Subject: Tail servo for our 250 to 450 class model helicopters

Hello,

We build electric model helicopters and need a small, fast servo to work the tail rotor's pitch. The gyro corrects the tail constantly, so speed and freedom from play matter most. We expect to take 20,000 a year.

At 6 V it must give 0.111 N m at stall and turn 60 degrees in 0.029 s. The receiver supplies 4.8 to 6 V, and commands come at up to 333 Hz. The horn swings 60 degrees each way and must be blocked within 100. Free play at the horn should stay under 2 degrees. A jammed rod may hold the servo at full torque for a second; after that it must protect itself.

Our horns have a 24-tooth, 3.9 mm spline and an M2 screw. The rod sits 10 mm out and pulls with 11 N. Users press horns on with up to 50 N.

The frame opening is 23.5 x 12.5 mm. Below the frame, at the horn's end, the lead has a space 7 mm wide that runs 8 mm past the opening. Two 2 mm screws sit at 27.8 mm centres. There is room for 35 mm over the mounts, 20 mm below the frame's face and 33 mm in total height. Mass should be at most 15 g without the lead. The lead must reach 170 mm and end in a three-way plug for 0.64 mm square pins at 2.54 mm pitch, plus in the middle. Please allow for a type label and a printed tag on the lead. The models fly in dry weather only.

The maker is a small precision gear and moulding shop. Its finest gear hob is module 0.3, and it can't ream or hone holes of 1 to 2 mm.

Regards,
Helicopter development

# The design

**1. What the tail asks of the drive**

60 degrees in 0.029 s is 2,070 degrees/s, or 345 rpm. The rod's 11 N at 10 mm agrees with the 0.111 N m stall rating. The loads are therefore stall torque with the rod's side pull, and a separate 50 N push along the output when a horn goes on.

**2. A motor that stands upright**

The opening is 12.5 mm wide. I choose a coreless motor, 10 mm across and 12 mm long: 49,000 rpm at 6 V, 1.4 mN m at 1.3 A. An iron-cored rotor would have more inertia to reverse. Lying down, the motor would need a crossed-axis gear stage; upright, spur gears do everything.

**3. The ratio has a narrow window**

- Speed, with 5% lost to drag, allows at most 49,000 x 0.95 / 345 = 135:1.
- The bridge passes 1.25 A, which gives 1.35 mN m. At 90% a stage over four stages, less 2 mN m for bush and wiper, torque needs at least 113 / (1.35 x 0.656) = 128:1.

I take 8:29, then three times 9:30, which is 134.3:1. Three stages would need about 5.1:1 each. At module 0.3 a 9-tooth pinion would then want a 46-tooth wheel, 13.8 mm in pitch diameter, wider than the case. Five stages lose another 10% and give only 0.105 N m.

**4. Four stages on two axes**

Motor, gear pin and output stand in line, 5.55 and 5.85 mm apart. The first and third gears turn on the pin; the second idles on the output's tail. A separate shaft for it would need two more seats in a 23 mm case that is already full: 0.9 mm of wall remains beside the motor, and less than 0.2 mm of air between the wheels on the output's axis and the end wall.

Wheel faces are 0.45 mm apart, with 0.18 mm left at full end play. Positive profile shift limits undercut on the small pinions, and equal negative shift on the wheels keeps the centres standard.

**5. Teeth sized from the output back**

Before bush drag the output wheel sees 1.35 x 134.3 x 0.656 = 119 mN m, so its teeth carry 119 / 4.5 = 26 N. They are 1.8 mm wide, in hardened 420 stainless steel. The third gear's wheel carries 40 / 4.5 = 9 N on 1 mm of 42CrMo4 at 30 HRC. I estimate peak contact stresses of 1,370 and 1,080 MPa at stall. Both exceed what such steels bear for unlimited life, about 770 MPa at 30 HRC. The cycles near stall have to be counted, and the wheels made harder or wider if they are too many, then proved by endurance tests. The first wheel carries only about 1 N, so brass will do.

**6. Holding the output straight**

A 4 x 7 x 2 mm ball bearing sits in the cover and a 1.5 mm bronze bush in the deck, 9.25 mm between centres. The bearing takes at most about 19 + 15 = 34 N, when gear and rod push the same way, and the bush 9 + 4 = 13 N, when they push opposite ways. Nominal bending in the 1.485 mm tail is at most 13 x 5.3 / 0.32 = 215 MPa. The 0.1 mm fillet at its root about doubles that, so fatigue there has still to be worked out.

A horn being pressed on must load neither the balls nor the potentiometer. The output drops 0.2 mm through its end play, and its wheel then pushes through the second pinion onto the bush. The nylon ledge under the bush sees 50 N / 4.1 mm² = 12 MPa.

**7. Play and position**

Tooth backlash is 0.04 mm, and 0.05 mm at the motor. Moulded centres may close by 0.03 mm, which uses 2 x 0.03 x tan 20° = 0.022 mm, and the other 0.018 mm is left for the gears' runout, so less backlash could bind. Backlash alone gives 0.51 + 0.15 + 0.05 + 0.02 = 0.7 degrees at the horn. The bores' play brings the estimate to 1.5 degrees.

The potentiometer sits directly on the output's tail, so the position loop sees the output and not the gears before it. Its floating rotor grips a flat without play. A lug on the output meets two ribs in the cover at 90 degrees each way, well outside the commanded 60.

**8. Heat and the case**

The winding is 6 / 1.3 = 4.6 ohm. After a second at full drive without movement, the controller cuts the current to 0.47 A, which is 1 W and about 0.04 N m. A nylon sleeve would insulate the motor, so the middle case is aluminium and the can is bonded into it. The other three storeys are PA6-GF30, which is about half as dense and can form seats, ribs and tabs in one shot.

The height below the frame's face adds up as: screw heads 0.3, floor 0.8, pads 0.3, board 0.8, gap 1.4, motor 12, deck and gear space 1.7; in all 17.3 mm. A 2 mm foam pad fills the 1.4 mm gap and holds the board down.

**9. Lead and board**

The controller reads the pulses and drives an H-bridge of four 3 A transistors. The lead's grommet is pinched between cap and middle case, and its inner flange takes a pull before the solder does. The inner wires have loops, so the board can be soldered while held off the case.

**10. Making 20,000 a year**

- Cover, deck, cap: injection moulded, with 0.5 degrees of draft on the main walls. Cover and cap part at their rims, the deck at its lower rim.
- Middle case: 6063-T6 extrusion, sawn, faced, bored, drilled and notched.
- Wheels and motor pinion: turned and hobbed.
- Running pinions: 42CrMo4, turned, broached, hobbed, hardened and ground. Broaching before hardening replaces the reaming and honing that the shop can't do.
- Output gear: metal injection moulded, because a hob would run into the stop lug; then tapped, hardened and ground on journal and tail.
- Grommet: TPU, moulded onto the lead. Labels and foam: die cut.
- Bought: motor, potentiometer, bearing, bush, gear pin, screws, plug and programmed controller.

**11. Assembly, upside down in the cover**

1. Press bearing and gear pin into the cover.
2. Slide in the output gear; drop on the third, second and first gears; grease them.
3. Push on the deck with its bush. Four tongues align it before the pin enters.
4. Fit the potentiometer on the tail and glue it to the deck.
5. Add the middle case, then bond in the motor. Its 3.21 mm pinion passes the deck's 3.55 mm hole.
6. Solder the wires, press the board into the cap, seat the grommet and add the foam.
7. Close with four 1.2 x 20 mm screws, run in, test and label.

For service, the four screws free the cap and board. The glued motor and potentiometer stay with their housings.

**12. Check against the brief**

- Torque: 1.35 x 134.3 x 0.656 - 2 = 117 mN m against 111, a 5% margin that rests on 90% a stage. To be tested.
- Speed: 2,080 degrees/s against 2,070 once running. To be tested; there is almost no margin. From rest, 0.029 s is missed, since 60 / 2,080 = 0.0288 s leaves only 0.0002 s to accelerate. The buyer has to say whether the time counts from rest; if so, a stronger and faster motor is needed.
- Supply and 333 Hz commands: the parts are chosen for both; to be tested. The ratings hold at 6 V, and torque and speed fall at 4.8 V.
- Travel: met, 60 degrees, with stops at 90 against 100. A full-speed impact on them is to be tested.
- Free play: 1.5 degrees estimated against 2, at nominal centres. With all centres 0.05 mm wide it could reach about 2.2, which misses, and a pin loose by 0.033 mm in its sockets would add 0.033 / 4.5 rad, or 0.4 degrees. The moulded centres are therefore held within 0.03 mm, and the seats of pin, bearing and bush are never wider than the parts in them, for 1.5 + (2.2 - 1.5) x 0.03 / 0.05 = 1.9 degrees at the wide limit, at the cost of more mould correction; to be tested there.
- Jam: current cut after a second; winding temperature to be tested.
- Horn: 24-tooth, 3.9 mm spline and M2 thread met. The 50 N push is to be tested on moulded decks.
- Opening: met, 23 x 12.1 mm with the side label, in 23.5 x 12.5. The grommet, 5.3 mm wide and 3.2 mm long, fits the 7 x 8 mm space below the frame, but the lead end has to go in first, at a tilt; to be tried in a frame.
- Mounting: met, 27.8 mm centres and 31.3 mm over the tabs, against 35.
- Height: met, 17.3 mm below the frame's face against 20, and 29.6 mm in all against 33.
- Mass: 12.9 g by design, up to 13.4 g by estimate, against 15 g. To be weighed.
- Lead: met, about 200 mm against 170, with the plug as asked.
- Labels and tag: met.
- Dry use: met; there are no seals.

The weak spots in making it are my own trades. The pin's moulded sockets must come out between 1.168 and 1.2 mm, since any wider the 1.2 mm pin would be loose, though still shut in. These sockets and the small pinion bores need gauged core pins and plug gauges, closer than the shop's usual work. The coarse first stage accepts the hob limit.

design.py (build123d, millimetres) builds the pieces and their assembly, and ends with product, the parts list, where each made piece names the folder of its shop programs. Its other words: bodies: what moves as one, the first standing still; joins: how the copies of a body hold; joints: a tree, each at 0 in the pose drawn; flexible: thin and springy; stops: copies that meet at the end of a range; couples: gears, screws, belts and cables; cables: drawn only; order: each copy with the way it comes from, and how far; show: about six seconds of the product at work; part_of: the larger machine; yearly: how many are made in a year; spec: the ratings, loads, sizes and flows of such a product; drives: what moves each axis; tools: tool points with their payload; tolerances: datums, sizes and fits that matter, by piece. Part 1 of 2:

FILE: design.py
"""Sub-micro digital tail servo for model helicopters: 6 V, 0.111 N m, 60 degrees in 0.029 s."""
import math

from build123d import *


# The case: bottom cap, aluminium middle case, gear deck and gear cover, one on another
CASE_L, CASE_W, CASE_R, HEIGHT = 23, 12, 0.9, 29.6
FOOT = 0.3  # the screw heads stand this far under the cap
CAP_H, MIDDLE_H, DECK_H = 3.1, 9.6, 4.3
CAP_TOP = FOOT + CAP_H
MIDDLE_TOP = CAP_TOP + MIDDLE_H
SEAM = MIDDLE_TOP + DECK_H  # deck, cover, gears and their levels are measured from here
DRAFT = 0.5
WALL = 0.85
LEAD_IN = 0.2
BLEND, CAP_BLEND = 0.2, 0.3  # on the outer edges of the cover, and round the cap's underside
TONGUE_PITCH, TONGUE_SIZE, TONGUE_H, LIP_PLAY = (21.8, 4), (0.8, 1.6), 1.6, 0.05  # four tongues clock the deck in the cover before the gear pin enters
RIB_X, RIB_PITCH, RIB_T, LIP_H, LUG_PLAY = 4.5, 2.6, 0.7, 0.6, 0.1  # three ribs a side run on as lugs into the middle case
INSIDE_R = 0.25  # in the mouldings' corners

# Case screws
SCREW_X, SCREW_Y = 10.2, 4.7
SCREW_D, SCREW_L, SCREW_PITCH, SCREW_THREAD = 1.2, 20, 0.4, 6
SCREW_HEAD_D, SCREW_HEAD_H = 2.1, 0.9
SCREW_CROSS = (1.2, 0.3, 0.5)  # length, width and depth of the cross recess
SCREW_HOLE, SCREW_PILOT, SCREW_PILOT_DEPTH = 1.4, 1.0, 4.3

# Gear train: 8:29, then three times 9:30, in all 134.3 to 1
MODULE = 0.3
MOTOR_TEETH, FIRST_TEETH, PINION_TEETH, WHEEL_TEETH = 8, 29, 9, 30
SHIFT = 0.45  # plus on the pinions against undercut, minus on the wheels
TOPPING = 0.2  # modules off a pinion's outside diameter, for a land on its tips
BACKLASH, FIRST_BACKLASH = 0.04, 0.05  # taken off the wheels; with the bores' play, the horn has 1.5 degrees of lost motion
OUTPUT_X = 5.8
PIN_X = OUTPUT_X - MODULE * (PINION_TEETH + WHEEL_TEETH) / 2
MOTOR_X = PIN_X - MODULE * (MOTOR_TEETH + FIRST_TEETH) / 2
FLOAT, SHAFT_FLOAT = 0.07, 0.1  # end play at each thrust face: on the gear pin, and on the output's tail
RUN = 0.015  # play of a sized bore on its ground pin or tail
PRESS = 0.03  # a pinion's spigot in its wheel
FIRST_CLOSURE, SECOND_CLOSURE, THIRD_CLOSURE = 0.005, 0.02, 0.015  # each pinion's bore is cut so much wider, since its wheel squeezes it
BREAK, FINE_BREAK = 0.1, 0.05  # edges of small bores, and of thin spigots and bushes
FIRST_WHEEL_T, WHEEL_T, WHEEL_BORE, WHEEL_MOUTH = 0.7, 1.0, 2.1, 0.15
WHEEL_GAP = 0.45  # from one wheel's face to the next; 0.18 is left at full end play
COLLAR_D, COLLAR_H = 2.2, 0.15  # a pinion ends in a plain thrust face
DECK_FLOOR, THRUST_Z = -0.85, -0.65  # both stacks stand on the deck: the output's on the bush in its floor, the gear pin's on a pad
FIRST_Z = THRUST_Z + FLOAT
SECOND_Z = FIRST_Z + FIRST_WHEEL_T + WHEEL_GAP
THIRD_Z = SECOND_Z + WHEEL_T + WHEEL_GAP
OUTPUT_Z = THIRD_Z + WHEEL_T + WHEEL_GAP
SECOND_FOOT = DECK_FLOOR + SHAFT_FLOAT  # the second pinion's spigot runs on through its wheel, down to the bush
SECOND_SPIGOT = SECOND_Z + WHEEL_T - SECOND_FOOT
FIRST_FACE = THIRD_Z - FLOAT - COLLAR_H - FIRST_Z - FIRST_WHEEL_T  # lengths of the pinions' teeth
SECOND_FACE = OUTPUT_Z - SHAFT_FLOAT - COLLAR_H - SECOND_Z - WHEEL_T
THIRD_FACE = 2.4
MOTOR_PINION_Z, MOTOR_PINION_T = -0.9, 1.5
PIN_D, PIN_L, PIN_Z, PIN_BOSS_D = 1.2, 9, -1.6, 2.9
PIN_PRESS = 0.012  # tight at both ends: it stands on the floor of the cover's boss, over a rib of the deck
PIN_BAND, PIN_PLACE = (-0.02, PIN_PRESS), 0.06  # its sockets' limits, never wider than the pin, and the zone of their position to the seats of bearing and bush

# Ball bearing MR74 in the cover and bronze bush in the deck: the output's two bearings, 9 mm apart
BEARING_BORE, BEARING_D, BEARING_T, BEARING_Z = 4, 7, 2, 6.4
BEARING_INNER_D, BEARING_OUTER_BORE = 4.8, 6.2
BEARING_PRESS = 0.02  # in the cover's nylon
BUSH_BORE, BUSH_D, BUSH_L, BUSH_PRESS = 1.5, 3, 2, 0.03  # a push on the horn reaches it through the second pinion
BUSH_Z = DECK_FLOOR - BUSH_L
BEARING_BAND, BUSH_BAND = (-0.04, BEARING_PRESS), (-0.02, BUSH_PRESS)  # the limits of their moulded seats, never wider than the parts

# Coreless motor, from its front face
MOTOR_D, MOTOR_L, MOTOR_Z = 10, 12, -1.7
MOTOR_NOSE_D, MOTOR_NOSE_H, MOTOR_SHAFT_D = 3.5, 0.5, 1
KNURL_D, KNURL_L = 1.04, 1.3  # the shaft's straight knurl, which bites into the pinion; drawn plain
MOTOR_PINION_BAND = (0, 0.02)  # the limits of the pinion's bore, so that the knurl always bites
TERMINAL_REACH, TERMINAL_W, TERMINAL_H = 6, 4.8, 2  # the end cap's terminal block, which keys the motor in the middle case's waist
MOTOR_TAG_Y, MOTOR_TAG = 2, (0.7, 0.6, 0.2)
MOTOR_BACK = SEAM + MOTOR_Z - MOTOR_L
GLUE_GAP = 0.03  # round the can: filled by retaining compound
UNIT_PLAY = 0.05  # between the fixed and the moving part of a bought unit

# Potentiometer with a hollow rotor, from its front face
POT_D, POT_FLATS, POT_H, POT_Z = 8.8, 7.9, 2.6, -3.4
ROTOR_D, ROTOR_SUNK, ROTOR_GRIP = 3.2, 0.2, 0.02  # its sprung D hole grips the output's tail, so it follows without play
POT_TAG_X, POT_TAG_PITCH, POT_TAG = -3.2, 1.25, (0.2, 0.7, 1)

# Output gear, from the underside of its wheel
OUTPUT_T, SHOULDER_D = 1.8, 4.7  # the shoulder bears on the inner ring only
SHOULDER_TOP = BEARING_Z - OUTPUT_Z
JOURNAL_D, JOURNAL_LEAD = BEARING_BORE - 0.004, 0.04  # an h5 seat, which slides into the inner ring
JOURNAL_TOP = SHOULDER_TOP + BEARING_T + BREAK
OUTPUT_L = HEIGHT - SEAM - OUTPUT_Z
TAIL_D, TAIL_L = BUSH_BORE - RUN, OUTPUT_Z - POT_Z + POT_H - ROTOR_SUNK  # it carries the second gear and runs in the bush
TAIL_FLAT, TAIL_FLAT_L, TAIL_TIP = 0.45, 2.7, (0.35, 0.5)  # the flat for the potentiometer, from the axis, and the lead-in
SPLINE_D, SPLINE_TEETH, SPLINE_CHAMFER = 3.9, 24, (0.35, 0.45)  # sub-micro servo spline, 24 teeth
SPLINE_MODULE, SPLINE_SHIFT, SPLINE_ANGLE = 0.15, 0.4, 30  # the teeth's exact form
HORN_THREAD, HORN_PITCH, HORN_DEPTH, HORN_DRILL_DEPTH, HORN_DRILL_POINT = 2, 0.4, 4, 5, 118  # M2 for the horn's screw
STOP_W, STOP_H, STOP_SLOPE = 1.9, 0.95, (0.85, 0.3)  # a lug on the three teeth that never mesh; its top falls to pass under the ledge
TRAVEL, STROKE = 90, 60  # degrees each way: to the stops, and as commanded

# The pinions' bores, before their wheels go on
FIRST_BORE, SECOND_BORE, THIRD_BORE = PIN_D + RUN + FIRST_CLOSURE, TAIL_D + RUN + SECOND_CLOSURE, PIN_D + RUN + THIRD_CLOSURE

# Gear cover
ROOF, HOOD_W = 8.3, 9.9
ROOF_LINE, ROOF_KNEE_R = [(-CASE_L / 2, 6.85), (-6.2, ROOF), (8.3, ROOF), (CASE_L / 2, 7.35)], 2
LEDGE_LINE, LEDGE_KNEE_R = [(-CASE_L / 2, 5.5), (4.8, 7.1), (7.3, 7.1), (CASE_L / 2, 6.0)], 4
BOSS_D, BOSS_TOP, BOSS_HOLE = 8.7, 9.3, 4.3
TAB_SPAN, TAB_T, TAB_R, TAB_STEP_Z, TAB_STEP = 31.3, 3, 1.6, 1, 0.07
MOUNT_PITCH, MOUNT_HOLE, MOUNT_SLOT, MOUNT_SLOT_R = 27.8, 2.4, 1.5, 0.35  # for 2 mm mounting screws
EYE_PITCH, EYE_SIZE, EYE_R = (27.2, 7.1), (1.7, 2.3), 0.7
RECESS_X, RECESS_SIZE, RECESS_R, RECESS_DEPTH = -3, (5.4, 8.7), 0.4, 0.15
COVER_POST_R = SCREW_PILOT / 2 + WALL
RELIEF_H = 0.1  # over the bearing's inner ring
PIN_WEB_W = 2.6  # a web ties the gear pin's boss to the bearing's housing
STOP_RIB_T, STOP_RIB_Z = 1.2, OUTPUT_Z + OUTPUT_T + 0.15

# Gear deck
DECK_WALL, DECK_POST_R = 1.15, 1.55
THRUST_D, PIN_STOP = 2.4, (3.8, 1.6, 0.8)  # the pad round the gear pin, and the rib under its end
BUSH_BOSS_D, TAIL_HOLE = 4.8, 1.8
SEAM_CHAMFER = 0.12

# Middle case
MIDDLE_R = 1.2
CHAMBER_FROM, CHAMBER_WALL, CHAMBER_R, CHAMBER_POST, WAIST_W = 0.9, 1.15, 0.5, 1.7, 5
CHAMBER_W = CASE_W - 2 * CHAMBER_WALL
CHAMBER_TO = CASE_L / 2 - CHAMBER_WALL
SEAT_T, SEAT_R, SEAT_GAP = 1.3, 0.2, 0.15  # two ribs stand behind the potentiometer and shut it in
SEAT_DEPTH = POT_H + SEAT_GAP - DECK_H - POT_Z
SEAT_W = POT_FLATS + 0.5

# Bottom cap
CAP_FLOOR, CAP_WALL, CAP_POST_R = 0.8, 1.0, 1.9
HEAD_RECESS_R = 1.15
REST_PITCH, REST_D = (15, 6), 1.0  # the board lies on four pads
PEG_X, PEG_PITCH, PEG_HOLE, PEG_PRESS, PEG_H, PEG_FOOT_D = -1.4, 6.8, 1.2, 0.04, 1.2, 2  # two pegs locate it, and keep it in the cap until the foam holds it
PEG_SLOT = 1.4  # the board's second hole is a slot toward the first, so the pegs go in at any pitch that mould and drill give
JOINT_ROOM_D, JOINT_ROOM_DEPTH = 1.7, 0.2  # under each solder joint

# Board
BOARD_L, BOARD_W, BOARD_T, BOARD_Z = 18, 9.5, 0.8, 1.4
BOARD_NARROW, BOARD_END, BOARD_STEP_X = 7.7, 5.8, 0.5
BOARD_TOP = BOARD_Z + BOARD_T
LEAD_PAD_X, LEAD_PAD_PITCH, LEAD_PAD_HOLE = 7.2, 1.5, 0.8
POT_PAD_X, MOTOR_PAD_X, MOTOR_PAD_Y, WIRE_PAD_HOLE = 1.5, 5.9, 2.4, 0.6
BOARD_HOLES = [(LEAD_PAD_X, LEAD_PAD_PITCH, 3, LEAD_PAD_HOLE), (POT_PAD_X, POT_TAG_PITCH, 3, WIRE_PAD_HOLE), (MOTOR_PAD_X, 2 * MOTOR_PAD_Y, 2, WIRE_PAD_HOLE)]
INSULATOR_SIZE, INSULATOR_R, INSULATOR_T = (3, 4.8), 0.5, 2  # a foam pad between the pegs; the motor's back squeezes it by 30%, and so holds the board down

# Lead, grommet and plug
WIRE_D, POT_WIRE_D, MOTOR_WIRE_D = 1.1, 0.6, 0.7
LOOP_R, LOOP_X = 2.2, 7.6  # the inner wires' service loops, which let the board be held 12 mm off
LEAD_Z = BOARD_TOP + WIRE_D / 2
GROMMET_NECK, GROMMET_W, GROMMET_H, GROMMET_R, GROMMET_OUT = 4.6, 5.3, 2.4, 0.5, 3.2
FLANGE_T, FLANGE_H, FLANGE_Z = 0.8, 3.6, 0.4  # behind the end wall; it takes a pull on the lead
NOTCH_H = 2.15  # cap and middle case pinch the grommet's neck
PLUG_SIZE, PLUG_KEY, PLUG_PITCH = (14, 7.9, 2.6), 0.6, 2.54  # universal servo plug for 0.64 mm square pins
PLUG_SOCKET, PLUG_WINDOW = (0.9, 6), (3, 1.4, 0.4)
PLUG_AT = (28, 24)

# Labels
FILM = 0.1
ROOF_LABEL_SIZE = (5.1, 8.4)
SIDE_LABEL_SIZE, SIDE_LABEL_R, SIDE_LABEL_X, SIDE_LABEL_Z = (6.1, 6.1), 0.6, 0.4, 9.8
FLAG_L, FLAG_W, FLAG_R = 29, 12, 1.5  # the flag is bent back at its foot, and its stem sticks to the lead and to itself
STEM_W, STEM_UP, STEM_DOWN, STEM_BACK = 3, 2.2, 3, 1.8
FLAG_FOLD, FLAG_FOLD_R, FLAG_NECK = 33, 2, 0.8
FLAG_AT, FLAG_YAW, FLAG_LEAN = (42, 22.7, 4), -10, 24

# The lead's hank: the middle wire's place, and the way from it to the black wire
HANK = [
    ((24.1, 0.3, 2.3), (-0.1, 1, 0.1)),
    ((33.7, 1.5, 2), (-0.2, 1, 0)),
    ((45.1, 5, 1.8), (-0.3, 1, 0)),
    ((53.8, 7.4, 2.4), (0.1, 1, 0)),
    ((57, 6.3, 5.6), (0.2, 1, 0.2)),
    ((57, 5.3, 9.3), (-0.2, 1, 0.2)),
    ((51.6, 4, 13.7), (-0.3, 0.9, -0.4)),
    ((43.3, 4.3, 15.3), (-0.1, 0.3, -0.9)),
    ((35.2, 4.9, 16.4), (0.2, 0, -1)),
    ((31.6, 8.4, 14.2), (-0.5, -0.7, -0.5)),
    ((31.9, 10.6, 10.4), (-0.9, -0.2, -0.4)),
    ((34.6, 10, 6.6), (-0.2, 0.6, -0.7)),
    ((38.5, 6.5, 5.8), (0.7, 0.7, 0.1)),
    ((41.8, 1.5, 9), (0.4, 0.8, 0.5)),
    ((46.5, -1.5, 11.8), (0, 0.9, 0.3)),
    ((52.8, 0.8, 10.5), (-0.4, 0.4, 0.8)),
    ((51.9, 7.8, 9.9), (0.6, 0.5, 0.6)),
    ((46.7, 10.6, 10.4), (0.4, 0.9, 0.2)),
    ((41.2, 12.6, 10.3), (0.3, 0.9, 0.2)),
    ((38.6, 14.2, 5.2), (0.1, 1, 0.1)),
    ((41.8, 13.2, 1.1), (0.3, 0.9, 0)),
    ((45.4, 11.8, 0.7), (0.3, 0.9, 0.1)),
    ((50.2, 10.6, 1.9), (-0.1, 0.9, 0.5)),
    ((57.2, 12.3, 3.3), (-0.5, 0.4, 0.8)),
    ((59.1, 18.3, 3.2), (-0.3, 0, 1)),
    ((53.8, 23.5, 2.9), (0.1, 0.1, 1)),
]

UP = (Align.CENTER, Align.CENTER, Align.MIN)
DOWN = (Align.CENTER, Align.CENTER, Align.MAX)
ALONG = (Align.MIN, Align.CENTER, Align.CENTER)
SCREWS = [(x * SCREW_X, y * SCREW_Y) for x in (-1, 1) for y in (-1, 1)]


def tip_d(teeth, shift):
    return MODULE * (teeth + 2 + 2 * shift - (TOPPING if shift > 0 else 0))


def involute_teeth(teeth, shift, thinned=0, module=MODULE, angle=20, outside=None):
    """The outline of a spur gear, with a tooth on +X."""
    a = math.radians(angle)
    pitch = module * teeth / 2
    base, root, tip = pitch * math.cos(a), pitch - (1.25 - shift) * module, (outside or tip_d(teeth, shift)) / 2
    foot = max(base, root)
    radii = [foot + (tip - foot) * (k / 4) ** 2 for k in range(5)]

    def half(r):
        roll = math.acos(base / r)
        return (math.pi / 2 + 2 * shift * math.tan(a) - thinned / module) / teeth + math.tan(a) - a - math.tan(roll) + roll

    def at(tooth, turn, r):
        return r * math.cos(2 * math.pi * tooth / teeth + turn), r * math.sin(2 * math.pi * tooth / teeth + turn)

    # under the base circle a flank runs straight to the land that the hob's tip leaves
    heel = (math.pi / 2 + 2.5 * math.tan(a)) / teeth if root < base else half(root)
    with BuildSketch() as outline:
        with BuildLine():
            for k in range(teeth):
                for side in (-1, 1):
                    Spline([at(k, side * half(r), r) for r in radii])
                    if root < base:
                        Line(at(k, side * heel, root), at(k, side * half(base), base))
                ThreePointArc(at(k, -half(tip), tip), at(k, 0, tip), at(k, half(tip), tip))
                ThreePointArc(at(k, heel, root), at(k + 0.5, 0, root), at(k + 1, -heel, root))
        make_face()
    return outline.sketch


def corner_posts(radius):
    """The four corners of the case, out to a radius round each screw."""
    with BuildSketch() as posts:
        with GridLocations(2 * (SCREW_X + radius), 2 * (SCREW_Y + radius), 2, 2):
            RectangleRounded(4 * radius, 4 * radius, radius)
    return posts.sketch


def ribs(depth=RIB_T):
    """The ribs on the side walls, whose ends enter the chamber of the middle case."""
    with BuildSketch() as plan:
        with Locations((RIB_X, 0)):
            with GridLocations(RIB_PITCH, CHAMBER_W - 2 * (LUG_PLAY + RIB_T) + depth, 3, 2):
                Rectangle(RIB_T, depth)
    return plan.sketch


def tongues(play=0):
    """On the deck's two end rims; with play, their pockets in the cover, which open into the gear room."""
    depth, length = TONGUE_SIZE
    with BuildSketch() as plan:
        with GridLocations(*TONGUE_PITCH, 2, 2):
            Rectangle(depth + 2 * play, length + 2 * play)
    return plan.sketch


def room_plan(wall, post_r, width=CASE_W):
    """The inside of a storey of the case."""
    r = 2 * INSIDE_R
    with BuildSketch() as room:
        Rectangle(CASE_L - 2 * (wall + r), width - 2 * (wall + r))
        add(corner_posts(post_r + r), mode=Mode.SUBTRACT)
        offset(amount=r)
    return room.sketch


def drafted(plan, z0, z1, end_r=0):
    """A prism on a plan at z0, which narrows by the draft toward z1, and may be rounded there."""
    with BuildPart() as prism:
        with BuildSketch(Plane.XY.offset(z0)):
            add(plan)
        extrude(amount=z1 - z0)
        draft(prism.faces().filter_by(Plane.XY, reverse=True), Plane.XY.offset(z0), math.copysign(DRAFT, z1 - z0))
        if end_r:
            fillet(prism.edges().group_by(Axis.Z)[-1 if z1 > z0 else 0], end_r)
    return prism.part


def case_plan(width=CASE_W):
    with BuildSketch() as plan:
        RectangleRounded(CASE_L, width, CASE_R)
    return plan.sketch


def under_line(plan, line, knee_r, drop=0):
    """A drafted prism on a plan, up to a line in side view, and rounded there; dropped under that line it is a room."""
    with BuildPart() as storey:
        add(drafted(plan, 0, BOSS_TOP))
        with BuildSketch(Plane.XZ) as side:
            Polygon((-CASE_L, -1), (CASE_L, -1), (CASE_L, line[-1][1] - drop), *[(x, z - drop) for x, z in line[::-1]], (-CASE_L, line[0][1] - drop), align=None)
            fillet([v for v in side.vertices() if abs(v.X) < CASE_L / 2 - WALL], knee_r - drop)
        extrude(amount=CASE_W, both=True, mode=Mode.INTERSECT)
        roof = storey.faces().filter_by(lambda f: f.normal_at().Z > 0.5)
        fillet([e for e in roof.edges() if sum(e in f.edges() for f in roof) == 1], INSIDE_R if drop else BLEND)
    return storey.part


def tab_plan(step):
    """In each tab a screw hole, slotted to the end, between two oblong eyes."""
    with BuildSketch() as tabs:
        RectangleRounded(TAB_SPAN - 2 * step, CASE_W - 2 * step, TAB_R)
        with GridLocations(MOUNT_PITCH, 0, 2, 1):
            Circle(MOUNT_HOLE / 2 + step, mode=Mode.SUBTRACT)
        with GridLocations(TAB_SPAN, 0, 2, 1):
            Rectangle(TAB_SPAN - MOUNT_PITCH, MOUNT_SLOT + 2 * step, mode=Mode.SUBTRACT)
        fillet([v for v in tabs.vertices() if abs(v.Y) < MOUNT_SLOT and abs(v.X) > TAB_SPAN / 2 - 2 * TAB_STEP], MOUNT_SLOT_R)
        with GridLocations(*EYE_PITCH, 2, 2):
            RectangleRounded(*(size + 2 * step for size in EYE_SIZE), EYE_R, mode=Mode.SUBTRACT)
    return tabs.sketch


def make_gear_cover():
    pin_z, pin_r = THIRD_Z + WHEEL_T + THIRD_FACE + COLLAR_H + FLOAT, (PIN_D - PIN_PRESS) / 2
    with BuildPart() as cover:
        add(under_line(case_plan(HOOD_W), ROOF_LINE, ROOF_KNEE_R))
        # the boss, blended into the roof
        with Locations((OUTPUT_X, 0, BEARING_Z)):
            Cylinder(BOSS_D / 2, BOSS_TOP - BEARING_Z, align=UP)
        fillet(cover.edges(Select.NEW) + cover.edges().group_by(Axis.Z)[-1], BLEND)
        add(under_line(case_plan(), LEDGE_LINE, LEDGE_KNEE_R))
        # mounting tabs
        add(drafted(tab_plan(0), 0, TAB_STEP_Z))
        add(drafted(tab_plan(TAB_STEP), TAB_STEP_Z, TAB_T, BLEND))
        # gear room, and the pockets for the deck's tongues
        extrude(tongues(LIP_PLAY), amount=TONGUE_H + LEAD_IN, mode=Mode.SUBTRACT)
        add(under_line(room_plan(WALL, COVER_POST_R), LEDGE_LINE, LEDGE_KNEE_R, WALL), mode=Mode.SUBTRACT)
        add(under_line(room_plan(WALL, COVER_POST_R, HOOD_W), ROOF_LINE, ROOF_KNEE_R, WALL + RECESS_DEPTH), mode=Mode.SUBTRACT)
        # the boss runs on inside as the bearing's housing
        with Locations((OUTPUT_X, 0, BEARING_Z)):
            Cylinder(BOSS_D / 2, ROOF - WALL - BEARING_Z, align=UP)
        # two ribs that stop the output's lug, and the boss of the gear pin with its web
        with BuildSketch(Plane.XY.offset(STOP_RIB_Z)):
            with Locations((OUTPUT_X - STOP_W / 2 - STOP_RIB_T / 2, 0)):
                Rectangle(STOP_RIB_T, CASE_W - WALL)
            with Locations((OUTPUT_X, 0)):
                Circle((BEARING_D + LEAD_IN) / 2, mode=Mode.SUBTRACT)
        extrude(amount=BEARING_Z - STOP_RIB_Z + LEAD_IN)
        with Locations((PIN_X, 0, pin_z)):
            Cylinder(PIN_BOSS_D / 2, ROOF - WALL - pin_z, align=UP)
        with Locations((PIN_X, 0, BEARING_Z)):
            Box(OUTPUT_X - PIN_X - BEARING_D / 2, PIN_WEB_W, ROOF - WALL - BEARING_Z, align=(Align.MIN, Align.CENTER, Align.MIN))
        # bearing seat with its lead-in, relief and the spline's hole
        with BuildSketch(Plane.XZ):
            seat, top = (BEARING_D - BEARING_PRESS) / 2, BEARING_Z + BEARING_T
            with Locations((OUTPUT_X, 0)):
                Polygon((0, BEARING_Z), (seat + LEAD_IN / 2, BEARING_Z), (seat, BEARING_Z + LEAD_IN), (seat, top), (BEARING_OUTER_BORE / 2, top), (BEARING_OUTER_BORE / 2, top + RELIEF_H),
                        (BOSS_HOLE / 2, top + RELIEF_H), (BOSS_HOLE / 2, BOSS_TOP), (0, BOSS_TOP), align=None)
        revolve(axis=Axis((OUTPUT_X, 0, 0), (0, 0, 1)), mode=Mode.SUBTRACT)
        # the gear pin's socket and the screws' pilot holes
        with Locations((PIN_X, 0, pin_z)):
            Cylinder(pin_r, PIN_Z + PIN_L - pin_z, align=UP, mode=Mode.SUBTRACT)
            Cone(pin_r + LEAD_IN, pin_r, LEAD_IN, align=UP, mode=Mode.SUBTRACT)
        with Locations(*SCREWS):
            Cylinder(SCREW_PILOT / 2, SCREW_PILOT_DEPTH, align=UP, mode=Mode.SUBTRACT)
            Cone(SCREW_HOLE / 2, SCREW_PILOT / 2, 2 * LEAD_IN, align=UP, mode=Mode.SUBTRACT)
        # the label's recess
        with BuildSketch(Plane.XY.offset(ROOF)):
            with Locations((RECESS_X, 0)):
                RectangleRounded(*RECESS_SIZE, RECESS_R)
        extrude(amount=-RECESS_DEPTH, mode=Mode.SUBTRACT)
    return cover.part


def make_gear_deck():
    with BuildPart() as deck:
        add(drafted(case_plan(), -DECK_H, 0))
        chamfer(deck.edges().group_by(Axis.Z)[-1], SEAM_CHAMFER)
        # room for the motor's front and, between keying ribs, for the potentiometer
        add(drafted(room_plan(DECK_WALL, DECK_POST_R), -DECK_H, MOTOR_Z, INSIDE_R), mode=Mode.SUBTRACT)
        with BuildSketch(Plane.XY.offset(-DECK_H)):
            add(ribs(2 * RIB_T))
        extrude(amount=DECK_H + MOTOR_Z)
        # the bush's boss, two cross ribs that brace it and seat the potentiometer, and the rib under the gear pin
        with BuildSketch(Plane.XY.offset(POT_Z)):
            with Locations((OUTPUT_X, 0)):
                Circle(BUSH_BOSS_D / 2)
                with GridLocations(RIB_PITCH, 0, 2, 1):
                    Rectangle(RIB_T, CHAMBER_W)
        extrude(amount=MOTOR_Z - POT_Z)
        with Locations((PIN_X, 0, MOTOR_Z)):
            Box(*PIN_STOP, align=(Align.MIN, Align.CENTER, Align.MAX))
        with Locations((MOTOR_X, 0, -DECK_H)):
            Cone(MOTOR_D / 2 + 2 * LIP_PLAY, MOTOR_D / 2 + LIP_PLAY, DECK_H + MOTOR_Z, align=UP, mode=Mode.SUBTRACT)
        with BuildSketch(Plane.XY.offset(-DECK_H)):
            add(ribs())
        extrude(amount=-LIP_H)
        chamfer(deck.edges().group_by(Axis.Z)[0], LEAD_IN)
        # the gears' floor, and the tongues that enter the cover
        with BuildSketch():
            add(room_plan(WALL, DECK_POST_R))
        extrude(amount=DECK_FLOOR, mode=Mode.SUBTRACT)
        with BuildSketch(Plane.XY.offset(DECK_FLOOR)):
            add(tongues())
        extrude(amount=TONGUE_H - DECK_FLOOR)
        chamfer(deck.edges().group_by(Axis.Z)[-1], LEAD_IN)
        # thrust face and socket of the gear pin
        with Locations((PIN_X, 0, DECK_FLOOR)):
            Cylinder(THRUST_D / 2, THRUST_Z - DECK_FLOOR, align=UP)
        with Locations((PIN_X, 0, THRUST_Z)):
            CounterSinkHole((PIN_D - PIN_PRESS) / 2, PIN_D / 2 + BREAK, THRUST_Z - MOTOR_Z, 90)
        # seats of the bush and of the motor's nose, and the screw holes
        with Locations((OUTPUT_X, 0, DECK_FLOOR)):
            CounterSinkHole((BUSH_D - BUSH_PRESS) / 2, BUSH_D / 2 + BREAK, BUSH_L, 60)
            Hole(TAIL_HOLE / 2)
        with Locations((MOTOR_X, 0, MOTOR_Z)):
            nose = (MOTOR_NOSE_D + LIP_PLAY) / 2
            Cylinder(nose, -MOTOR_Z, align=UP, mode=Mode.SUBTRACT)
            Cone(nose + LEAD_IN, nose, LEAD_IN, align=UP, mode=Mode.SUBTRACT)
        with Locations(*SCREWS):
            Hole(SCREW_HOLE / 2)
    return deck.part


def middle_section(bore):
    """The extruded section: a sleeve for the motor, open to a chamber with two ribs for the potentiometer."""
    post_x, post_y = SCREW_X - CHAMBER_POST, SCREW_Y - CHAMBER_POST
    half = [(CHAMBER_TO, post_y), (post_x, post_y), (post_x, CHAMBER_W / 2), (CHAMBER_FROM, CHAMBER_W / 2), (CHAMBER_FROM, WAIST_W / 2), (MOTOR_X, WAIST_W / 2)]
    with BuildSketch() as chamber:
        Polygon(*half, *[(x, -y) for x, y in half[::-1]], align=None)
        fillet([v for v in chamber.vertices() if math.dist((v.X, abs(v.Y)), half[1]) < BREAK], MIDDLE_R)
        fillet([v for v in chamber.vertices() if any(math.dist((v.X, abs(v.Y)), corner) < BREAK for corner in half[:5])], CHAMBER_R)
        with Locations((OUTPUT_X, 0)):
            with GridLocations(0, CHAMBER_W, 1, 2):
                Rectangle(SEAT_T, CHAMBER_W - 2 * post_y, mode=Mode.SUBTRACT)
        fillet([v for v in chamber.vertices() if abs(v.X - OUTPUT_X) < SEAT_T], SEAT_R)
    with BuildSketch() as section:
        RectangleRounded(CASE_L, CASE_W, MIDDLE_R)
        add(chamber.sketch, mode=Mode.SUBTRACT)
        with Locations((MOTOR_X, 0)):
            Circle(bore / 2, mode=Mode.SUBTRACT)
    return section.sketch


def make_middle_case():
    bore = MOTOR_D + GLUE_GAP
    with BuildPart() as case:
        extrude(middle_section(bore), amount=MIDDLE_H)
        with Locations((MOTOR_X, 0)):
            Cone(bore / 2 + LEAD_IN, bore / 2, LEAD_IN, align=UP, mode=Mode.SUBTRACT)
        with Locations(*SCREWS):
            Hole(SCREW_HOLE / 2)
        # the ribs end behind the potentiometer
        with Locations((OUTPUT_X, 0, MIDDLE_H)):
            Box(2 * SEAT_T, SEAT_W, SEAT_DEPTH, align=DOWN, mode=Mode.SUBTRACT)
        # the upper part of the grommet's notch
        with Locations((CASE_L / 2, 0)):
            Box(3 * CHAMBER_WALL, GROMMET_NECK, LEAD_Z + NOTCH_H / 2 - CAP_TOP, align=UP, mode=Mode.SUBTRACT)
    return case.part


def make_bottom_cap():
    """From its rim, which lies on z = 0."""
    floor, rest = CAP_FLOOR - CAP_H, BOARD_Z - CAP_TOP
    with BuildPart() as cap:
        add(drafted(case_plan(), 0, -CAP_H))
        # a step in each corner for a screw's head; the blend runs round the steps
        with BuildSketch(Plane.XY.offset(-CAP_H)):
            add(corner_posts(HEAD_RECESS_R))
        extrude(amount=SCREW_HEAD_H - FOOT, mode=Mode.SUBTRACT)
        fillet(cap.edges().group_by(Axis.Z)[0], CAP_BLEND)
        # the board's room, its pads and pegs, and the ribs
        add(drafted(room_plan(CAP_WALL, CAP_POST_R), 0, floor, INSIDE_R), mode=Mode.SUBTRACT)
        extrude(ribs(2 * RIB_T), amount=floor)
        with Locations((0, 0, floor)):
            with GridLocations(*REST_PITCH, 2, 2):
                Cylinder(REST_D / 2, rest - floor, align=UP)
        with Locations((PEG_X, 0, rest)):
            with GridLocations(0, PEG_PITCH, 1, 2):
                Cylinder(PEG_FOOT_D / 2, rest - floor, align=DOWN)
                Cylinder((PEG_HOLE + PEG_PRESS) / 2, PEG_H, align=UP)
        chamfer(cap.edges().filter_by_position(Axis.Z, rest + PEG_H - BREAK, rest + PEG_H + BREAK).filter_by(GeomType.CIRCLE), LEAD_IN)
        with BuildSketch(Plane.XY.offset(floor)):
            for x, pitch, count, _ in BOARD_HOLES:
                with Locations((x, 0)):
                    with GridLocations(0, pitch, 1, count):
                        Circle(JOINT_ROOM_D / 2)
        extrude(amount=-JOINT_ROOM_DEPTH, mode=Mode.SUBTRACT)
        extrude(ribs(), amount=LIP_H)
        chamfer(cap.edges().group_by(Axis.Z)[-1], LEAD_IN)
        # the grommet's notch
        with Locations((CASE_L / 2, 0)):
            Box(3 * CAP_WALL, GROMMET_NECK, CAP_TOP - LEAD_Z + NOTCH_H / 2, align=DOWN, mode=Mode.SUBTRACT)
        with Locations(*SCREWS):
            Hole(SCREW_HOLE / 2)
    return cap.part


def output_shaft(stock=0):
    """The half section of tail, hub and journal, with grinding stock on the two that run; the tail's stock tapers, for draft."""
    tail, journal, (tip_r, tip_l) = TAIL_D / 2, JOURNAL_D / 2, TAIL_TIP
    with BuildSketch(Plane.XZ) as half:
        Polygon((0, -TAIL_L), (tail - tip_r, -TAIL_L), (tail + stock, tip_l - TAIL_L), (tail + 2 * stock, 0), (SHOULDER_D / 2, 0), (SHOULDER_D / 2, SHOULDER_TOP),
                (journal + stock, SHOULDER_TOP), (journal + stock, JOURNAL_TOP - BREAK), (journal - JOURNAL_LEAD, JOURNAL_TOP), (0, JOURNAL_TOP), align=None)
        fillet(half.vertices().filter_by(lambda v: abs(v.Y) < BREAK).sort_by(Axis.X)[0], BREAK)
    return half.sketch


def output_blank(stock=0):
    """The output gear as it is moulded and sintered, before it is tapped and ground."""
    rim, top = tip_d(WHEEL_TEETH, -SHIFT) / 2, OUTPUT_T + STOP_H
    with BuildPart() as spline:
        with BuildSketch(Plane.XY.offset(JOURNAL_TOP)):
            add(involute_teeth(SPLINE_TEETH, SPLINE_SHIFT, module=SPLINE_MODULE, angle=SPLINE_ANGLE, outside=SPLINE_D))
        extrude(amount=OUTPUT_L - JOURNAL_TOP)
        with BuildSketch(Plane.XZ):
            r, h = SPLINE_CHAMFER
            Polygon((SPLINE_D / 2 - r, OUTPUT_L), (SPLINE_D / 2 + r, OUTPUT_L - 2 * h), (SPLINE_D / 2 + r, OUTPUT_L), align=None)
        revolve(axis=Axis.Z, mode=Mode.SUBTRACT)
    with BuildPart() as blank:
        # the wheel and its stop lug, within one rim
        extrude(involute_teeth(WHEEL_TEETH, -SHIFT, BACKLASH, outside=2 * rim + BREAK), amount=OUTPUT_T)
        Box(CASE_W, STOP_W, 2 * top, align=(Align.MIN, Align.CENTER, Align.MIN))
        with BuildSketch(Plane.XZ):
            Polygon((0, -BREAK), (rim, -BREAK), (rim, top - STOP_SLOPE[1]), (rim - STOP_SLOPE[0], top), (0, top), align=None)
        revolve(axis=Axis.Z, mode=Mode.INTERSECT)
        # the shaft, and the flat on its tail
        revolve(output_shaft(stock), axis=Axis.Z)
        with Locations((TAIL_FLAT, 0, -TAIL_L)):
            Box(TAIL_D, 2 * TAIL_D, TAIL_FLAT_L, align=(Align.MIN, Align.CENTER, Align.MIN), mode=Mode.SUBTRACT)
        add(spline.part)
    return blank.part


def make_output_gear():
    core = (HORN_THREAD - HORN_PITCH) / 2
    with BuildPart() as gear:
        add(output_blank())
        # the horn screw's thread
        with Locations((0, 0, OUTPUT_L)):
            CounterSinkHole(HORN_THREAD / 2, HORN_THREAD / 2 + BREAK, HORN_DEPTH, 90)
            Hole(core, HORN_DRILL_DEPTH)
        with Locations((0, 0, OUTPUT_L - HORN_DRILL_DEPTH)):
            Cone(0, core, core / math.tan(math.radians(HORN_DRILL_POINT / 2)), align=DOWN, mode=Mode.SUBTRACT)
    return gear.part


def wheel(teeth, thickness, backlash):
    with BuildPart() as gear:
        extrude(involute_teeth(teeth, -SHIFT, backlash), amount=thickness)
        with Locations((0, 0, thickness)):
            CounterSinkHole(WHEEL_BORE / 2, WHEEL_BORE / 2 + WHEEL_MOUTH, counter_sink_angle=90)
    return gear.part


def pinion(face, spigot, bore):
    """A pinion with a spigot for its wheel and a thrust collar; it runs on a pin."""
    with BuildPart() as gear:
        Cylinder((WHEEL_BORE + PRESS) / 2, spigot, align=UP)
        chamfer(gear.edges().group_by(Axis.Z)[0], FINE_BREAK)
        with BuildSketch(Plane.XY.offset(spigot)):
            add(involute_teeth(PINION_TEETH, SHIFT))
        extrude(amount=face)
        with Locations((0, 0, spigot + face + COLLAR_H)):
            Cylinder(COLLAR_D / 2, COLLAR_H, align=DOWN)
            CounterSinkHole(bore / 2, bore / 2 + BREAK, counter_sink_angle=90)
    return gear.part


def make_first_wheel():
    return wheel(FIRST_TEETH, FIRST_WHEEL_T, FIRST_BACKLASH)


def make_wheel():
    return wheel(WHEEL_TEETH, WHEEL_T, BACKLASH)


def make_first_pinion():
    return pinion(FIRST_FACE, FIRST_WHEEL_T, FIRST_BORE)


def make_second_pinion():
    return pinion(SECOND_FACE, SECOND_SPIGOT, SECOND_BORE)


def make_third_pinion():
    return pinion(THIRD_FACE, WHEEL_T, THIRD_BORE)


def make_motor_pinion():
    with BuildPart() as gear:
        extrude(involute_teeth(MOTOR_TEETH, SHIFT), amount=MOTOR_PINION_T)
        Hole(MOTOR_SHAFT_D / 2)
        Cone(MOTOR_SHAFT_D / 2 + BREAK, MOTOR_SHAFT_D / 2, BREAK, align=UP, mode=Mode.SUBTRACT)
    return gear.part


def grommet_passage():
    with BuildSketch(Plane.YZ) as passage:
        SlotOverall(3 * WIRE_D, WIRE_D)
    return passage.sketch


def make_grommet():
    """From the outer face of the end wall; it is moulded onto the lead, and its groove takes the wall."""
    with BuildPart() as grommet:
        with BuildSketch(Plane.YZ.offset(-CHAMBER_WALL)):
            Rectangle(GROMMET_NECK, GROMMET_H)
        extrude(amount=CHAMBER_WALL)
        with BuildSketch(Plane.YZ.offset(-CHAMBER_WALL)):
            with Locations((0, FLANGE_Z)):
                RectangleRounded(GROMMET_W, FLANGE_H, GROMMET_R)
        extrude(amount=-FLANGE_T)
        with BuildSketch(Plane.YZ):
            RectangleRounded(GROMMET_W, GROMMET_H, GROMMET_R)
        extrude(amount=GROMMET_OUT)
        fillet(grommet.edges().group_by(Axis.X)[-1], LEAD_IN)
        extrude(grommet_passage(), amount=GROMMET_OUT, both=True, mode=Mode.SUBTRACT)
    return grommet.part


def board_outline():
    x, y = BOARD_L / 2, BOARD_END / 2
    wide, narrow = BOARD_W / 2, BOARD_NARROW / 2
    half = [(x, y), (x - narrow + y, narrow), (BOARD_STEP_X + wide - narrow, narrow), (BOARD_STEP_X, wide), (wide - y - x, wide), (-x, y)]
    return half + [(u, -v) for u, v in half[::-1]]


def make_board():
    with BuildPart() as board:
        with BuildSketch():
            Polygon(*board_outline(), align=None)
            for x, pitch, count, d in BOARD_HOLES:
                with Locations((x, 0)):
                    with GridLocations(0, pitch, 1, count):
                        Circle(d / 2, mode=Mode.SUBTRACT)
            # a hole and a slot for the cap's pegs
            with Locations((PEG_X, -PEG_PITCH / 2)):
                Circle(PEG_HOLE / 2, mode=Mode.SUBTRACT)
            with Locations((PEG_X, PEG_PITCH / 2)):
                SlotOverall(PEG_SLOT, PEG_HOLE, rotation=90, mode=Mode.SUBTRACT)
        extrude(amount=BOARD_T)
    return board.part


def film(size, radius, thickness=FILM):
    with BuildPart() as cut:
        with BuildSketch():
            RectangleRounded(*size, radius)
        extrude(amount=thickness)
    return cut.part


def make_insulator():
    return film(INSULATOR_SIZE, INSULATOR_R, INSULATOR_T)


def make_roof_label():
    return film(ROOF_LABEL_SIZE, RECESS_R)


def make_side_label():
    return film(SIDE_LABEL_SIZE, SIDE_LABEL_R)


def make_flag_label():
    """The lead runs along X; the stem is folded round it, and the flag leans back from the stem's top."""
    r = WIRE_D / 2
    with BuildPart() as flag:
        with BuildSketch(Plane.YZ):
            with Locations((0, -STEM_DOWN)):
                Circle(r + FILM)
                Circle(r, mode=Mode.SUBTRACT)
                Rectangle(2 * WIRE_D, WIRE_D, align=(Align.CENTER, Align.MIN), mode=Mode.SUBTRACT)
            for side, top in ((-1, STEM_UP), (1, STEM_BACK)):
                with Locations((side * (r + FILM / 2), -STEM_DOWN)):
                    Rectangle(FILM, STEM_DOWN + top, align=(Align.CENTER, Align.MIN))
        extrude(amount=STEM_W / 2, both=True)
        fold = Axis((0, FLAG_FOLD_R - r, STEM_UP), (-1, 0, 0))
        revolve(flag.faces().sort_by(Axis.Z)[-1], fold, FLAG_FOLD)
        root = Plane((0, -r, STEM_UP), x_dir=(1, 0, 0), z_dir=(0, -1, 0)).location
        with BuildSketch(Plane(Pos(fold.position) * Rot(-FLAG_FOLD, 0, 0) * Pos(-fold.position) * root)):
            Rectangle(STEM_W, FLAG_R, align=(Align.CENTER, Align.MIN))
            with Locations((0, FLAG_NECK)):
                RectangleRounded(FLAG_W, FLAG_L, FLAG_R, align=(Align.CENTER, Align.MIN))
        extrude(amount=FILM)
    return flag.part


# Bought parts
def make_motor_can():
    with BuildPart() as can:
        Cylinder(MOTOR_D / 2, MOTOR_L, align=DOWN)
        fillet(can.edges().group_by(Axis.Z)[-1], 2 * LEAD_IN)
        Cylinder(MOTOR_NOSE_D / 2, MOTOR_NOSE_H, align=UP)
        # the terminal block and its two tags
        with Locations((0, 0, TERMINAL_H / 2 - MOTOR_L)):
            Box(TERMINAL_REACH, TERMINAL_W, TERMINAL_H, align=ALONG)
            chamfer(can.edges().filter_by(Axis.X).group_by(Axis.Z)[-1], LEAD_IN)
            with Locations((TERMINAL_REACH, -MOTOR_TAG_Y), (TERMINAL_REACH, MOTOR_TAG_Y)):
                Box(*MOTOR_TAG, align=ALONG)
        with Locations((0, 0, MOTOR_NOSE_H)):
            Hole((MOTOR_SHAFT_D + UNIT_PLAY) / 2, MOTOR_L - MOTOR_NOSE_H)
    return can.part


def make_motor_rotor():
    with BuildPart() as shaft:
        with Locations((0, 0, MOTOR_PINION_Z + MOTOR_PINION_T - MOTOR_Z)):
            Cylinder(MOTOR_SHAFT_D / 2, MOTOR_L + 1, align=DOWN)
        chamfer(shaft.edges().group_by(Axis.Z)[-1], BREAK)
        with Locations((0, 0, MOTOR_PINION_Z - MOTOR_Z)):
            Cylinder(KNURL_D / 2, KNURL_L, align=UP)
    return shaft.part


def make_potentiometer():
    with BuildPart() as pot:
        with BuildSketch():
            Circle(POT_D / 2)
            Rectangle(POT_D + 1, POT_FLATS, mode=Mode.INTERSECT)
        extrude(amount=-POT_H)
        chamfer(pot.edges().group_by(Axis.Z)[-1], LEAD_IN)
        with Locations((POT_TAG_X, 0, -POT_H)):
            with GridLocations(0, POT_TAG_PITCH, 1, 3):
                Box(*POT_TAG, align=DOWN)
        Hole((ROTOR_D + 2 * UNIT_PLAY) / 2)
    return pot.part


def make_potentiometer_rotor():
    """It floats in the body, so the tail only turns it."""
    with BuildPart() as rotor:
        with BuildSketch(Plane.XY.offset(-ROTOR_SUNK)):
            Circle(ROTOR_D / 2)
            with BuildSketch(mode=Mode.SUBTRACT):
                Circle((TAIL_D - ROTOR_GRIP) / 2)
                with Locations((TAIL_FLAT - ROTOR_GRIP / 2, 0)):
                    Rectangle(TAIL_D, TAIL_D, align=(Align.MIN, Align.CENTER), mode=Mode.SUBTRACT)
        extrude(amount=2 * ROTOR_SUNK - POT_H)
        chamfer(rotor.faces().sort_by(Axis.Z)[-1].inner_wires()[0].edges(), LEAD_IN)
    return rotor.part


def make_bush():
    with BuildPart() as bush:
        Cylinder(BUSH_D / 2, BUSH_L, align=UP)
        Hole(BUSH_BORE / 2)
        chamfer(bush.edges().filter_by(GeomType.CIRCLE), FINE_BREAK)
    return bush.part


def ring(bore, outside):
    with BuildPart() as race:
        Cylinder(outside / 2, BEARING_T, align=UP)
        Hole(bore / 2)
        chamfer([e for e in race.edges().filter_by(GeomType.CIRCLE) if round(2 * e.radius, 2) in (BEARING_BORE, BEARING_D)], BREAK)
    return race.part


def make_bearing_inner_ring():
    return ring(BEARING_BORE, BEARING_INNER_D)


def make_bearing_outer_ring():
    """With its balls and shields."""
    with BuildPart() as race:
        add(ring(BEARING_OUTER_BORE, BEARING_D))
        with BuildSketch(Plane.XY.offset(LEAD_IN)):
            Circle(BEARING_OUTER_BORE / 2)
            Circle((BEARING_INNER_D + UNIT_PLAY) / 2, mode=Mode.SUBTRACT)
        extrude(amount=BEARING_T - 2 * LEAD_IN)
    return race.part


def make_gear_pin():
    with BuildPart() as pin:
        Cylinder(PIN_D / 2, PIN_L, align=UP)
        chamfer(pin.edges().filter_by(GeomType.CIRCLE), BREAK)
    return pin.part


def make_case_screw():
    with BuildPart() as screw:
        Cylinder(SCREW_HEAD_D / 2, SCREW_HEAD_H, align=UP)
        fillet(screw.edges().group_by(Axis.Z)[-1], 2 * LEAD_IN)
        Cylinder(SCREW_D / 2, SCREW_L, align=DOWN)
        chamfer(screw.edges().group_by(Axis.Z)[0], LEAD_IN)
        with Locations((0, 0, SCREW_HEAD_H)):
            for turn in (0, 90):
                Box(*SCREW_CROSS, rotation=(0, 0, turn), align=DOWN, mode=Mode.SUBTRACT)
    return screw.part


def make_plug():
    """The wires enter at x = 0; two bevelled edges key it."""
    length, width, height = PLUG_SIZE
    with BuildPart() as plug:
        Box(length, width, height, align=(Align.MAX, Align.CENTER, Align.MIN))
        chamfer(plug.edges().filter_by(Axis.X).group_by(Axis.Z)[0], PLUG_KEY)
        with GridLocations(0, PLUG_PITCH, 1, 3):
            with Locations((-length, 0, height / 2)):
                Box(2 * PLUG_SOCKET[1], PLUG_SOCKET[0], PLUG_SOCKET[0], mode=Mode.SUBTRACT)
            with Locations((0, 0, height / 2)):
                Box(2 * WIRE_D, PLUG_WINDOW[1], PLUG_WINDOW[1], mode=Mode.SUBTRACT)
            with Locations((-length / 2, 0, height)):
                Box(*PLUG_WINDOW, align=DOWN, mode=Mode.SUBTRACT)
    return plug.part


def lead_wire(side, finish):
    """One wire of the flat lead, from its pad through the grommet and the hank to the plug; side is +1 for black."""
    flag = Pos(FLAG_AT) * Rot(0, 0, FLAG_YAW) * Rot(-FLAG_LEAN, 0, 0)
    back = tuple(Vector(-1, 0, 0).rotate(Axis.Z, FLAG_YAW))
    through = [["case", (LEAD_PAD_X, side * LEAD_PAD_PITCH, LEAD_Z), (1, 0, 0)]]
    through += [["case", (x, side * WIRE_D, LEAD_Z), (1, 0, 0)] for x in (CHAMBER_TO - FLANGE_T, CASE_L / 2 + GROMMET_OUT)]
    way = [Vector(at) + Vector(across).normalized() * side * WIRE_D for at, across in HANK]
    wrap = [(flag * Pos(x * STEM_W / 2, 0, side * WIRE_D)).position for x in (1, -1)]
    for before, here, after in zip([Vector(through[-1][1])] + way, way, way[1:] + wrap):
        a, b = here - before, after - here
        through.append(["case", tuple(here), tuple((a.normalized() * b.length + b.normalized() * a.length).normalized())])
    through += [["case", tuple(at), back] for at in wrap]
    through.append(["case", (PLUG_AT[0] - WIRE_D, PLUG_AT[1] + side * PLUG_PITCH, PLUG_SIZE[2] / 2), (-1, 0, 0)])
    return {"d": WIRE_D, "finish": finish, "through": through}


def inner_wire(d, finish, way):
    """Along points (x, y, z, heading); the heading is in degrees from +X toward +Z."""
    return {"d": d, "finish": finish, "through": [["case", (x, y, z), (math.cos(math.radians(a)), 0, math.sin(math.radians(a)))] for x, y, z, a in way]}


def pot_wire(side, finish):
    """From its tag along the potentiometer's back, round a loop, back again and down to the board."""
    y, z = side * POT_TAG_PITCH, SEAM + POT_Z - POT_H - POT_TAG[2] + POT_WIRE_D / 2
    return inner_wire(POT_WIRE_D, finish, [
        (OUTPUT_X + POT_TAG_X + POT_TAG[0] / 2, y, z, 0), (LOOP_X, y, z, 0), (LOOP_X + LOOP_R, y, z - LOOP_R, -90), (LOOP_X, y, z - 2 * LOOP_R, 180),
        (POT_PAD_X + LOOP_R, y, z - 2 * LOOP_R, 180), (POT_PAD_X, y, z - 3 * LOOP_R, -90), (POT_PAD_X, y, BOARD_TOP, -90)])


def motor_wire(side, finish):
    """From its tag up the chamber, over a loop and down to the board."""
    x, y, z = MOTOR_X + TERMINAL_REACH + MOTOR_TAG[0], side * MOTOR_PAD_Y, MOTOR_BACK + TERMINAL_H / 2
    return inner_wire(MOTOR_WIRE_D, finish, [
        (x, side * MOTOR_TAG_Y, z, 0), (x + LOOP_R, y, z + LOOP_R, 90), (x + 2 * LOOP_R, y, z + 2 * LOOP_R, 0), (x + 3 * LOOP_R, y, z + LOOP_R, -90), (MOTOR_PAD_X, y, BOARD_TOP, -90)])

HALF_TURN = (0, 0, 180)  # turns a gap of the pinion toward its wheel's tooth

if __name__ == "__main__":
    big_wheel, screw = make_wheel(), make_case_screw()
    assembly = Compound(children=[
        Location((0, 0, CAP_TOP)) * make_middle_case(),  # Middle case-1
        Location((0, 0, CAP_TOP)) * make_bottom_cap(),  # Bottom cap-1
        Location((0, 0, SEAM)) * make_gear_deck(),  # Gear deck-1
        Location((0, 0, SEAM)) * make_gear_cover(),  # Gear cover-1
        *[Location((x, y, SCREW_HEAD_H), (180, 0, 0)) * screw for x, y in SCREWS],  # Case screw
        Location((MOTOR_X, 0, SEAM + MOTOR_Z)) * make_motor_can(),  # Motor can-1
        Location((MOTOR_X, 0, SEAM + MOTOR_Z)) * make_motor_rotor(),  # Motor rotor-1
        Location((MOTOR_X, 0, SEAM + MOTOR_PINION_Z)) * make_motor_pinion(),  # Motor pinion-1
        Location((PIN_X, 0, SEAM + PIN_Z)) * make_gear_pin(),  # Gear pin-1
        Location((PIN_X, 0, SEAM + FIRST_Z)) * make_first_wheel(),  # First wheel-1
        Location((PIN_X, 0, SEAM + FIRST_Z), HALF_TURN) * make_first_pinion(),  # First pinion-1
        Location((OUTPUT_X, 0, SEAM + SECOND_Z)) * big_wheel,  # Wheel-1
        Location((OUTPUT_X, 0, SEAM + SECOND_FOOT)) * make_second_pinion(),  # Second pinion-1
        Location((PIN_X, 0, SEAM + THIRD_Z)) * big_wheel,  # Wheel-2
        Location((PIN_X, 0, SEAM + THIRD_Z), HALF_TURN) * make_third_pinion(),  # Third pinion-1
        Location((OUTPUT_X, 0, SEAM + OUTPUT_Z)) * make_output_gear(),  # Output gear-1
        Location((OUTPUT_X, 0, SEAM + BUSH_Z)) * make_bush(),  # Bush-1
        Location((OUTPUT_X, 0, SEAM + BEARING_Z)) * make_bearing_inner_ring(),  # Bearing inner ring-1
        Location((OUTPUT_X, 0, SEAM + BEARING_Z)) * make_bearing_outer_ring(),  # Bearing outer ring-1
        Location((OUTPUT_X, 0, SEAM + POT_Z)) * make_potentiometer(),  # Potentiometer-1
        Location((OUTPUT_X, 0, SEAM + POT_Z)) * make_potentiometer_rotor(),  # Potentiometer rotor-1
        Location((PEG_X, 0, BOARD_TOP)) * make_insulator(),  # Insulator-1
        Location((0, 0, BOARD_Z)) * make_board(),  # Board-1
        Location((CASE_L / 2, 0, LEAD_Z)) * make_grommet(),  # Grommet-1
        Location((*PLUG_AT, 0)) * make_plug(),  # Plug-1
        Location((RECESS_X, 0, SEAM + ROOF - RECESS_DEPTH)) * make_roof_label(),  # Roof label-1
        Location((SIDE_LABEL_X, -CASE_W / 2, SIDE_LABEL_Z), (90, 0, 0)) * make_side_label(),  # Side label-1
        Pos(FLAG_AT) * Rot(0, 0, FLAG_YAW) * Rot(-FLAG_LEAN, 0, 0) * make_flag_label(),  # Flag label-1
    ])

MOTOR = "coreless motor 10 x 12, side terminals, knurled shaft 1, 6 V, 49000 rpm, stall 1.4 mN m at 1.3 A"
POTENTIOMETER = "servo potentiometer 9 mm, 5k linear, 280 degrees, hollow floating rotor with a sprung D hole for a 1.5 shaft"
BEARING = "ball bearing MR74 4 x 7 x 2"
CASE_SCREWS = [f"Case screw-{n}" for n in range(1, 5)]
ABOVE, BELOW = [0, 0, 1], [0, 0, -1]
IN_BUSH_SEAT, IN_BEARING_SEAT = [OUTPUT_X, 0, BUSH_Z + BUSH_L / 2], [OUTPUT_X, 0, BEARING_Z + BEARING_T / 2]


def upright(name, x, moves, **more):
    return {"name": name, "type": "hinge", "on": "case", "moves": moves, "at": [x, 0, SEAM], "axis": [0, 0, 1], **more}


product = {
    "name": "Sub-micro digital tail servo",
    "yearly": 20000,
    "part_of": "model helicopter",
    "pieces": {
        "Middle case": {"folder": "middle_case", "material": "aluminium 6063-T6", "finish": "aluminium"},
        "Bottom cap": {"folder": "bottom_cap", "material": "PA6-GF30", "finish": "black plastic"},
        "Gear deck": {"folder": "gear_deck", "material": "PA6-GF30", "finish": "black plastic"},
        "Gear cover": {"folder": "gear_cover", "material": "PA6-GF30", "finish": "black plastic"},
        "Motor pinion": {"folder": "motor_pinion", "material": "brass C360", "finish": "brass"},
        "First wheel": {"folder": "first_wheel", "material": "brass C360", "finish": "brass"},
        "Wheel": {"folder": "wheel", "material": "alloy steel 42CrMo4", "finish": "steel"},
        "First pinion": {"folder": "first_pinion", "material": "alloy steel 42CrMo4", "finish": "steel"},
        "Second pinion": {"folder": "second_pinion", "material": "alloy steel 42CrMo4", "finish": "steel"},
        "Third pinion": {"folder": "third_pinion", "material": "alloy steel 42CrMo4", "finish": "steel"},
        "Output gear": {"folder": "output_gear", "material": "stainless steel 420", "finish": "stainless steel"},
        "Board": {"folder": "board", "material": "FR4", "finish": "green plastic"},
        "Grommet": {"folder": "grommet", "material": "TPU", "finish": "black rubber"},
        "Insulator": {"folder": "insulator", "material": "foam", "finish": "black rubber"},
        "Roof label": {"folder": "roof_label", "material": "PET", "finish": "#d9622b plastic"},
        "Side label": {"folder": "side_label", "material": "PET", "finish": "#d4d4d2 plastic"},
        "Flag label": {"folder": "flag_label", "material": "PET", "finish": "#dcdadb plastic", "flexible": True},
        # can and rotor are one bought motor, and of its rotor only the shaft is drawn
        "Motor can": {"bought": MOTOR, "material": "steel, nickel plated", "finish": "nickel", "grams": 2.92},
        "Motor rotor": {"bought": MOTOR, "material": "stainless steel", "finish": "steel", "grams": 0.08},
        "Potentiometer": {"bought": POTENTIOMETER, "material": "plastic", "finish": "#3f8f4a plastic", "grams": 0.3},
        "Potentiometer rotor": {"bought": POTENTIOMETER, "material": "acetal (POM)", "finish": "white plastic", "grams": 0.02},
        "Bearing inner ring": {"bought": BEARING, "material": "bearing steel", "finish": "steel", "grams": 0.08},
        "Bearing outer ring": {"bought": BEARING, "material": "bearing steel", "finish": "steel", "grams": 0.17},
        "Bush": {"bought": "sintered bronze bush 1.5 x 3 x 2, oiled", "material": "sintered bronze", "finish": "bronze", "grams": 0.07},
        "Gear pin": {"bought": "hardened and ground steel pin 1.2 x 9", "material": "hardened steel", "finish": "steel", "grams": 0.08},
        "Case screw": {"bought": "thread-forming screw for plastics 1.2 x 20, pan head, cross recess", "material": "steel, nickel plated", "finish": "nickel", "grams": 0.18,
                       "threads": [{"male": True, "d": SCREW_D, "pitch": -SCREW_PITCH, "from": [0, 0, SCREW_THREAD - SCREW_L], "to": [0, 0, -SCREW_L]}]},
        "Plug": {"bought": "universal servo plug, 3 crimped sockets at 2.54 mm, 3 A", "material": "plastic", "finish": "black plastic", "grams": 0.45},
    },
    # The seats that set the gears' centres, and the bore that the motor's knurl bites into
    "tolerances": {
        "Gear deck": {"datums": [[0, CASE_W / 2 - DECK_WALL / 2, -DECK_H], IN_BUSH_SEAT, [MOTOR_X, 0, MOTOR_Z + MOTOR_NOSE_H]],
                      "features": [{"at": IN_BUSH_SEAT, "size": BUSH_BAND}, {"at": [PIN_X, 0, (THRUST_Z + PIN_Z) / 2], "size": PIN_BAND, "position": PIN_PLACE}]},
        "Gear cover": {"datums": [[CASE_L / 2, 0, 0], IN_BEARING_SEAT, [*SCREWS[0], SCREW_PILOT_DEPTH / 2]],
                       "features": [{"at": IN_BEARING_SEAT, "size": BEARING_BAND}, {"at": [PIN_X, 0, BEARING_Z], "size": PIN_BAND, "position": PIN_PLACE}]},
        "Motor pinion": {"datums": [[0, 0, MOTOR_PINION_T / 2]], "features": [{"at": [0, 0, MOTOR_PINION_T / 2], "size": MOTOR_PINION_BAND}]},
    },
    "bodies": {
        "case": ["Middle case-1"],  # plug and flag label count with it, though they hang on the lead
        "output": ["Output gear-1", "Bearing inner ring-1", "Potentiometer rotor-1"],
        "third gear": ["Third pinion-1", "Wheel-2"],
        "second gear": ["Second pinion-1", "Wheel-1"],
        "first gear": ["First pinion-1", "First wheel-1"],
        "rotor": ["Motor rotor-1", "Motor pinion-1"],
    },
    "joins": [
        ["Motor pinion-1", "Motor rotor-1", "press"],
        ["First wheel-1", "First pinion-1", "press"],
        ["Wheel-1", "Second pinion-1", "press"],
        ["Wheel-2", "Third pinion-1", "press"],
        ["Potentiometer rotor-1", "Output gear-1", "press"],
        ["Bearing outer ring-1", "Gear cover-1", "press"],
        ["Gear pin-1", "Gear cover-1", "press"],
        ["Gear pin-1", "Gear deck-1", "press"],
        ["Bush-1", "Gear deck-1", "press"],
        ["Potentiometer-1", "Gear deck-1", "glue"],
        ["Motor can-1", "Middle case-1", "glue"],
        ["Board-1", "Bottom cap-1", "press"],
        ["Insulator-1", "Board-1", "glue"],
        ["Roof label-1", "Gear cover-1", "glue"],
        ["Side label-1", "Middle case-1", "glue"],
    ],
    "joints": [
        upright("output", OUTPUT_X, "output", range=[-TRAVEL, TRAVEL]),
        upright("third gear", PIN_X, "third gear"),
        upright("second gear", OUTPUT_X, "second gear"),  # it idles on the output's tail, not in the case
        upright("first gear", PIN_X, "first gear"),
        upright("rotor", MOTOR_X, "rotor"),
    ],
    "stops": [{"joint": "output", "at": side * TRAVEL, "between": ["Output gear-1", "Gear cover-1"]} for side in (-1, 1)],
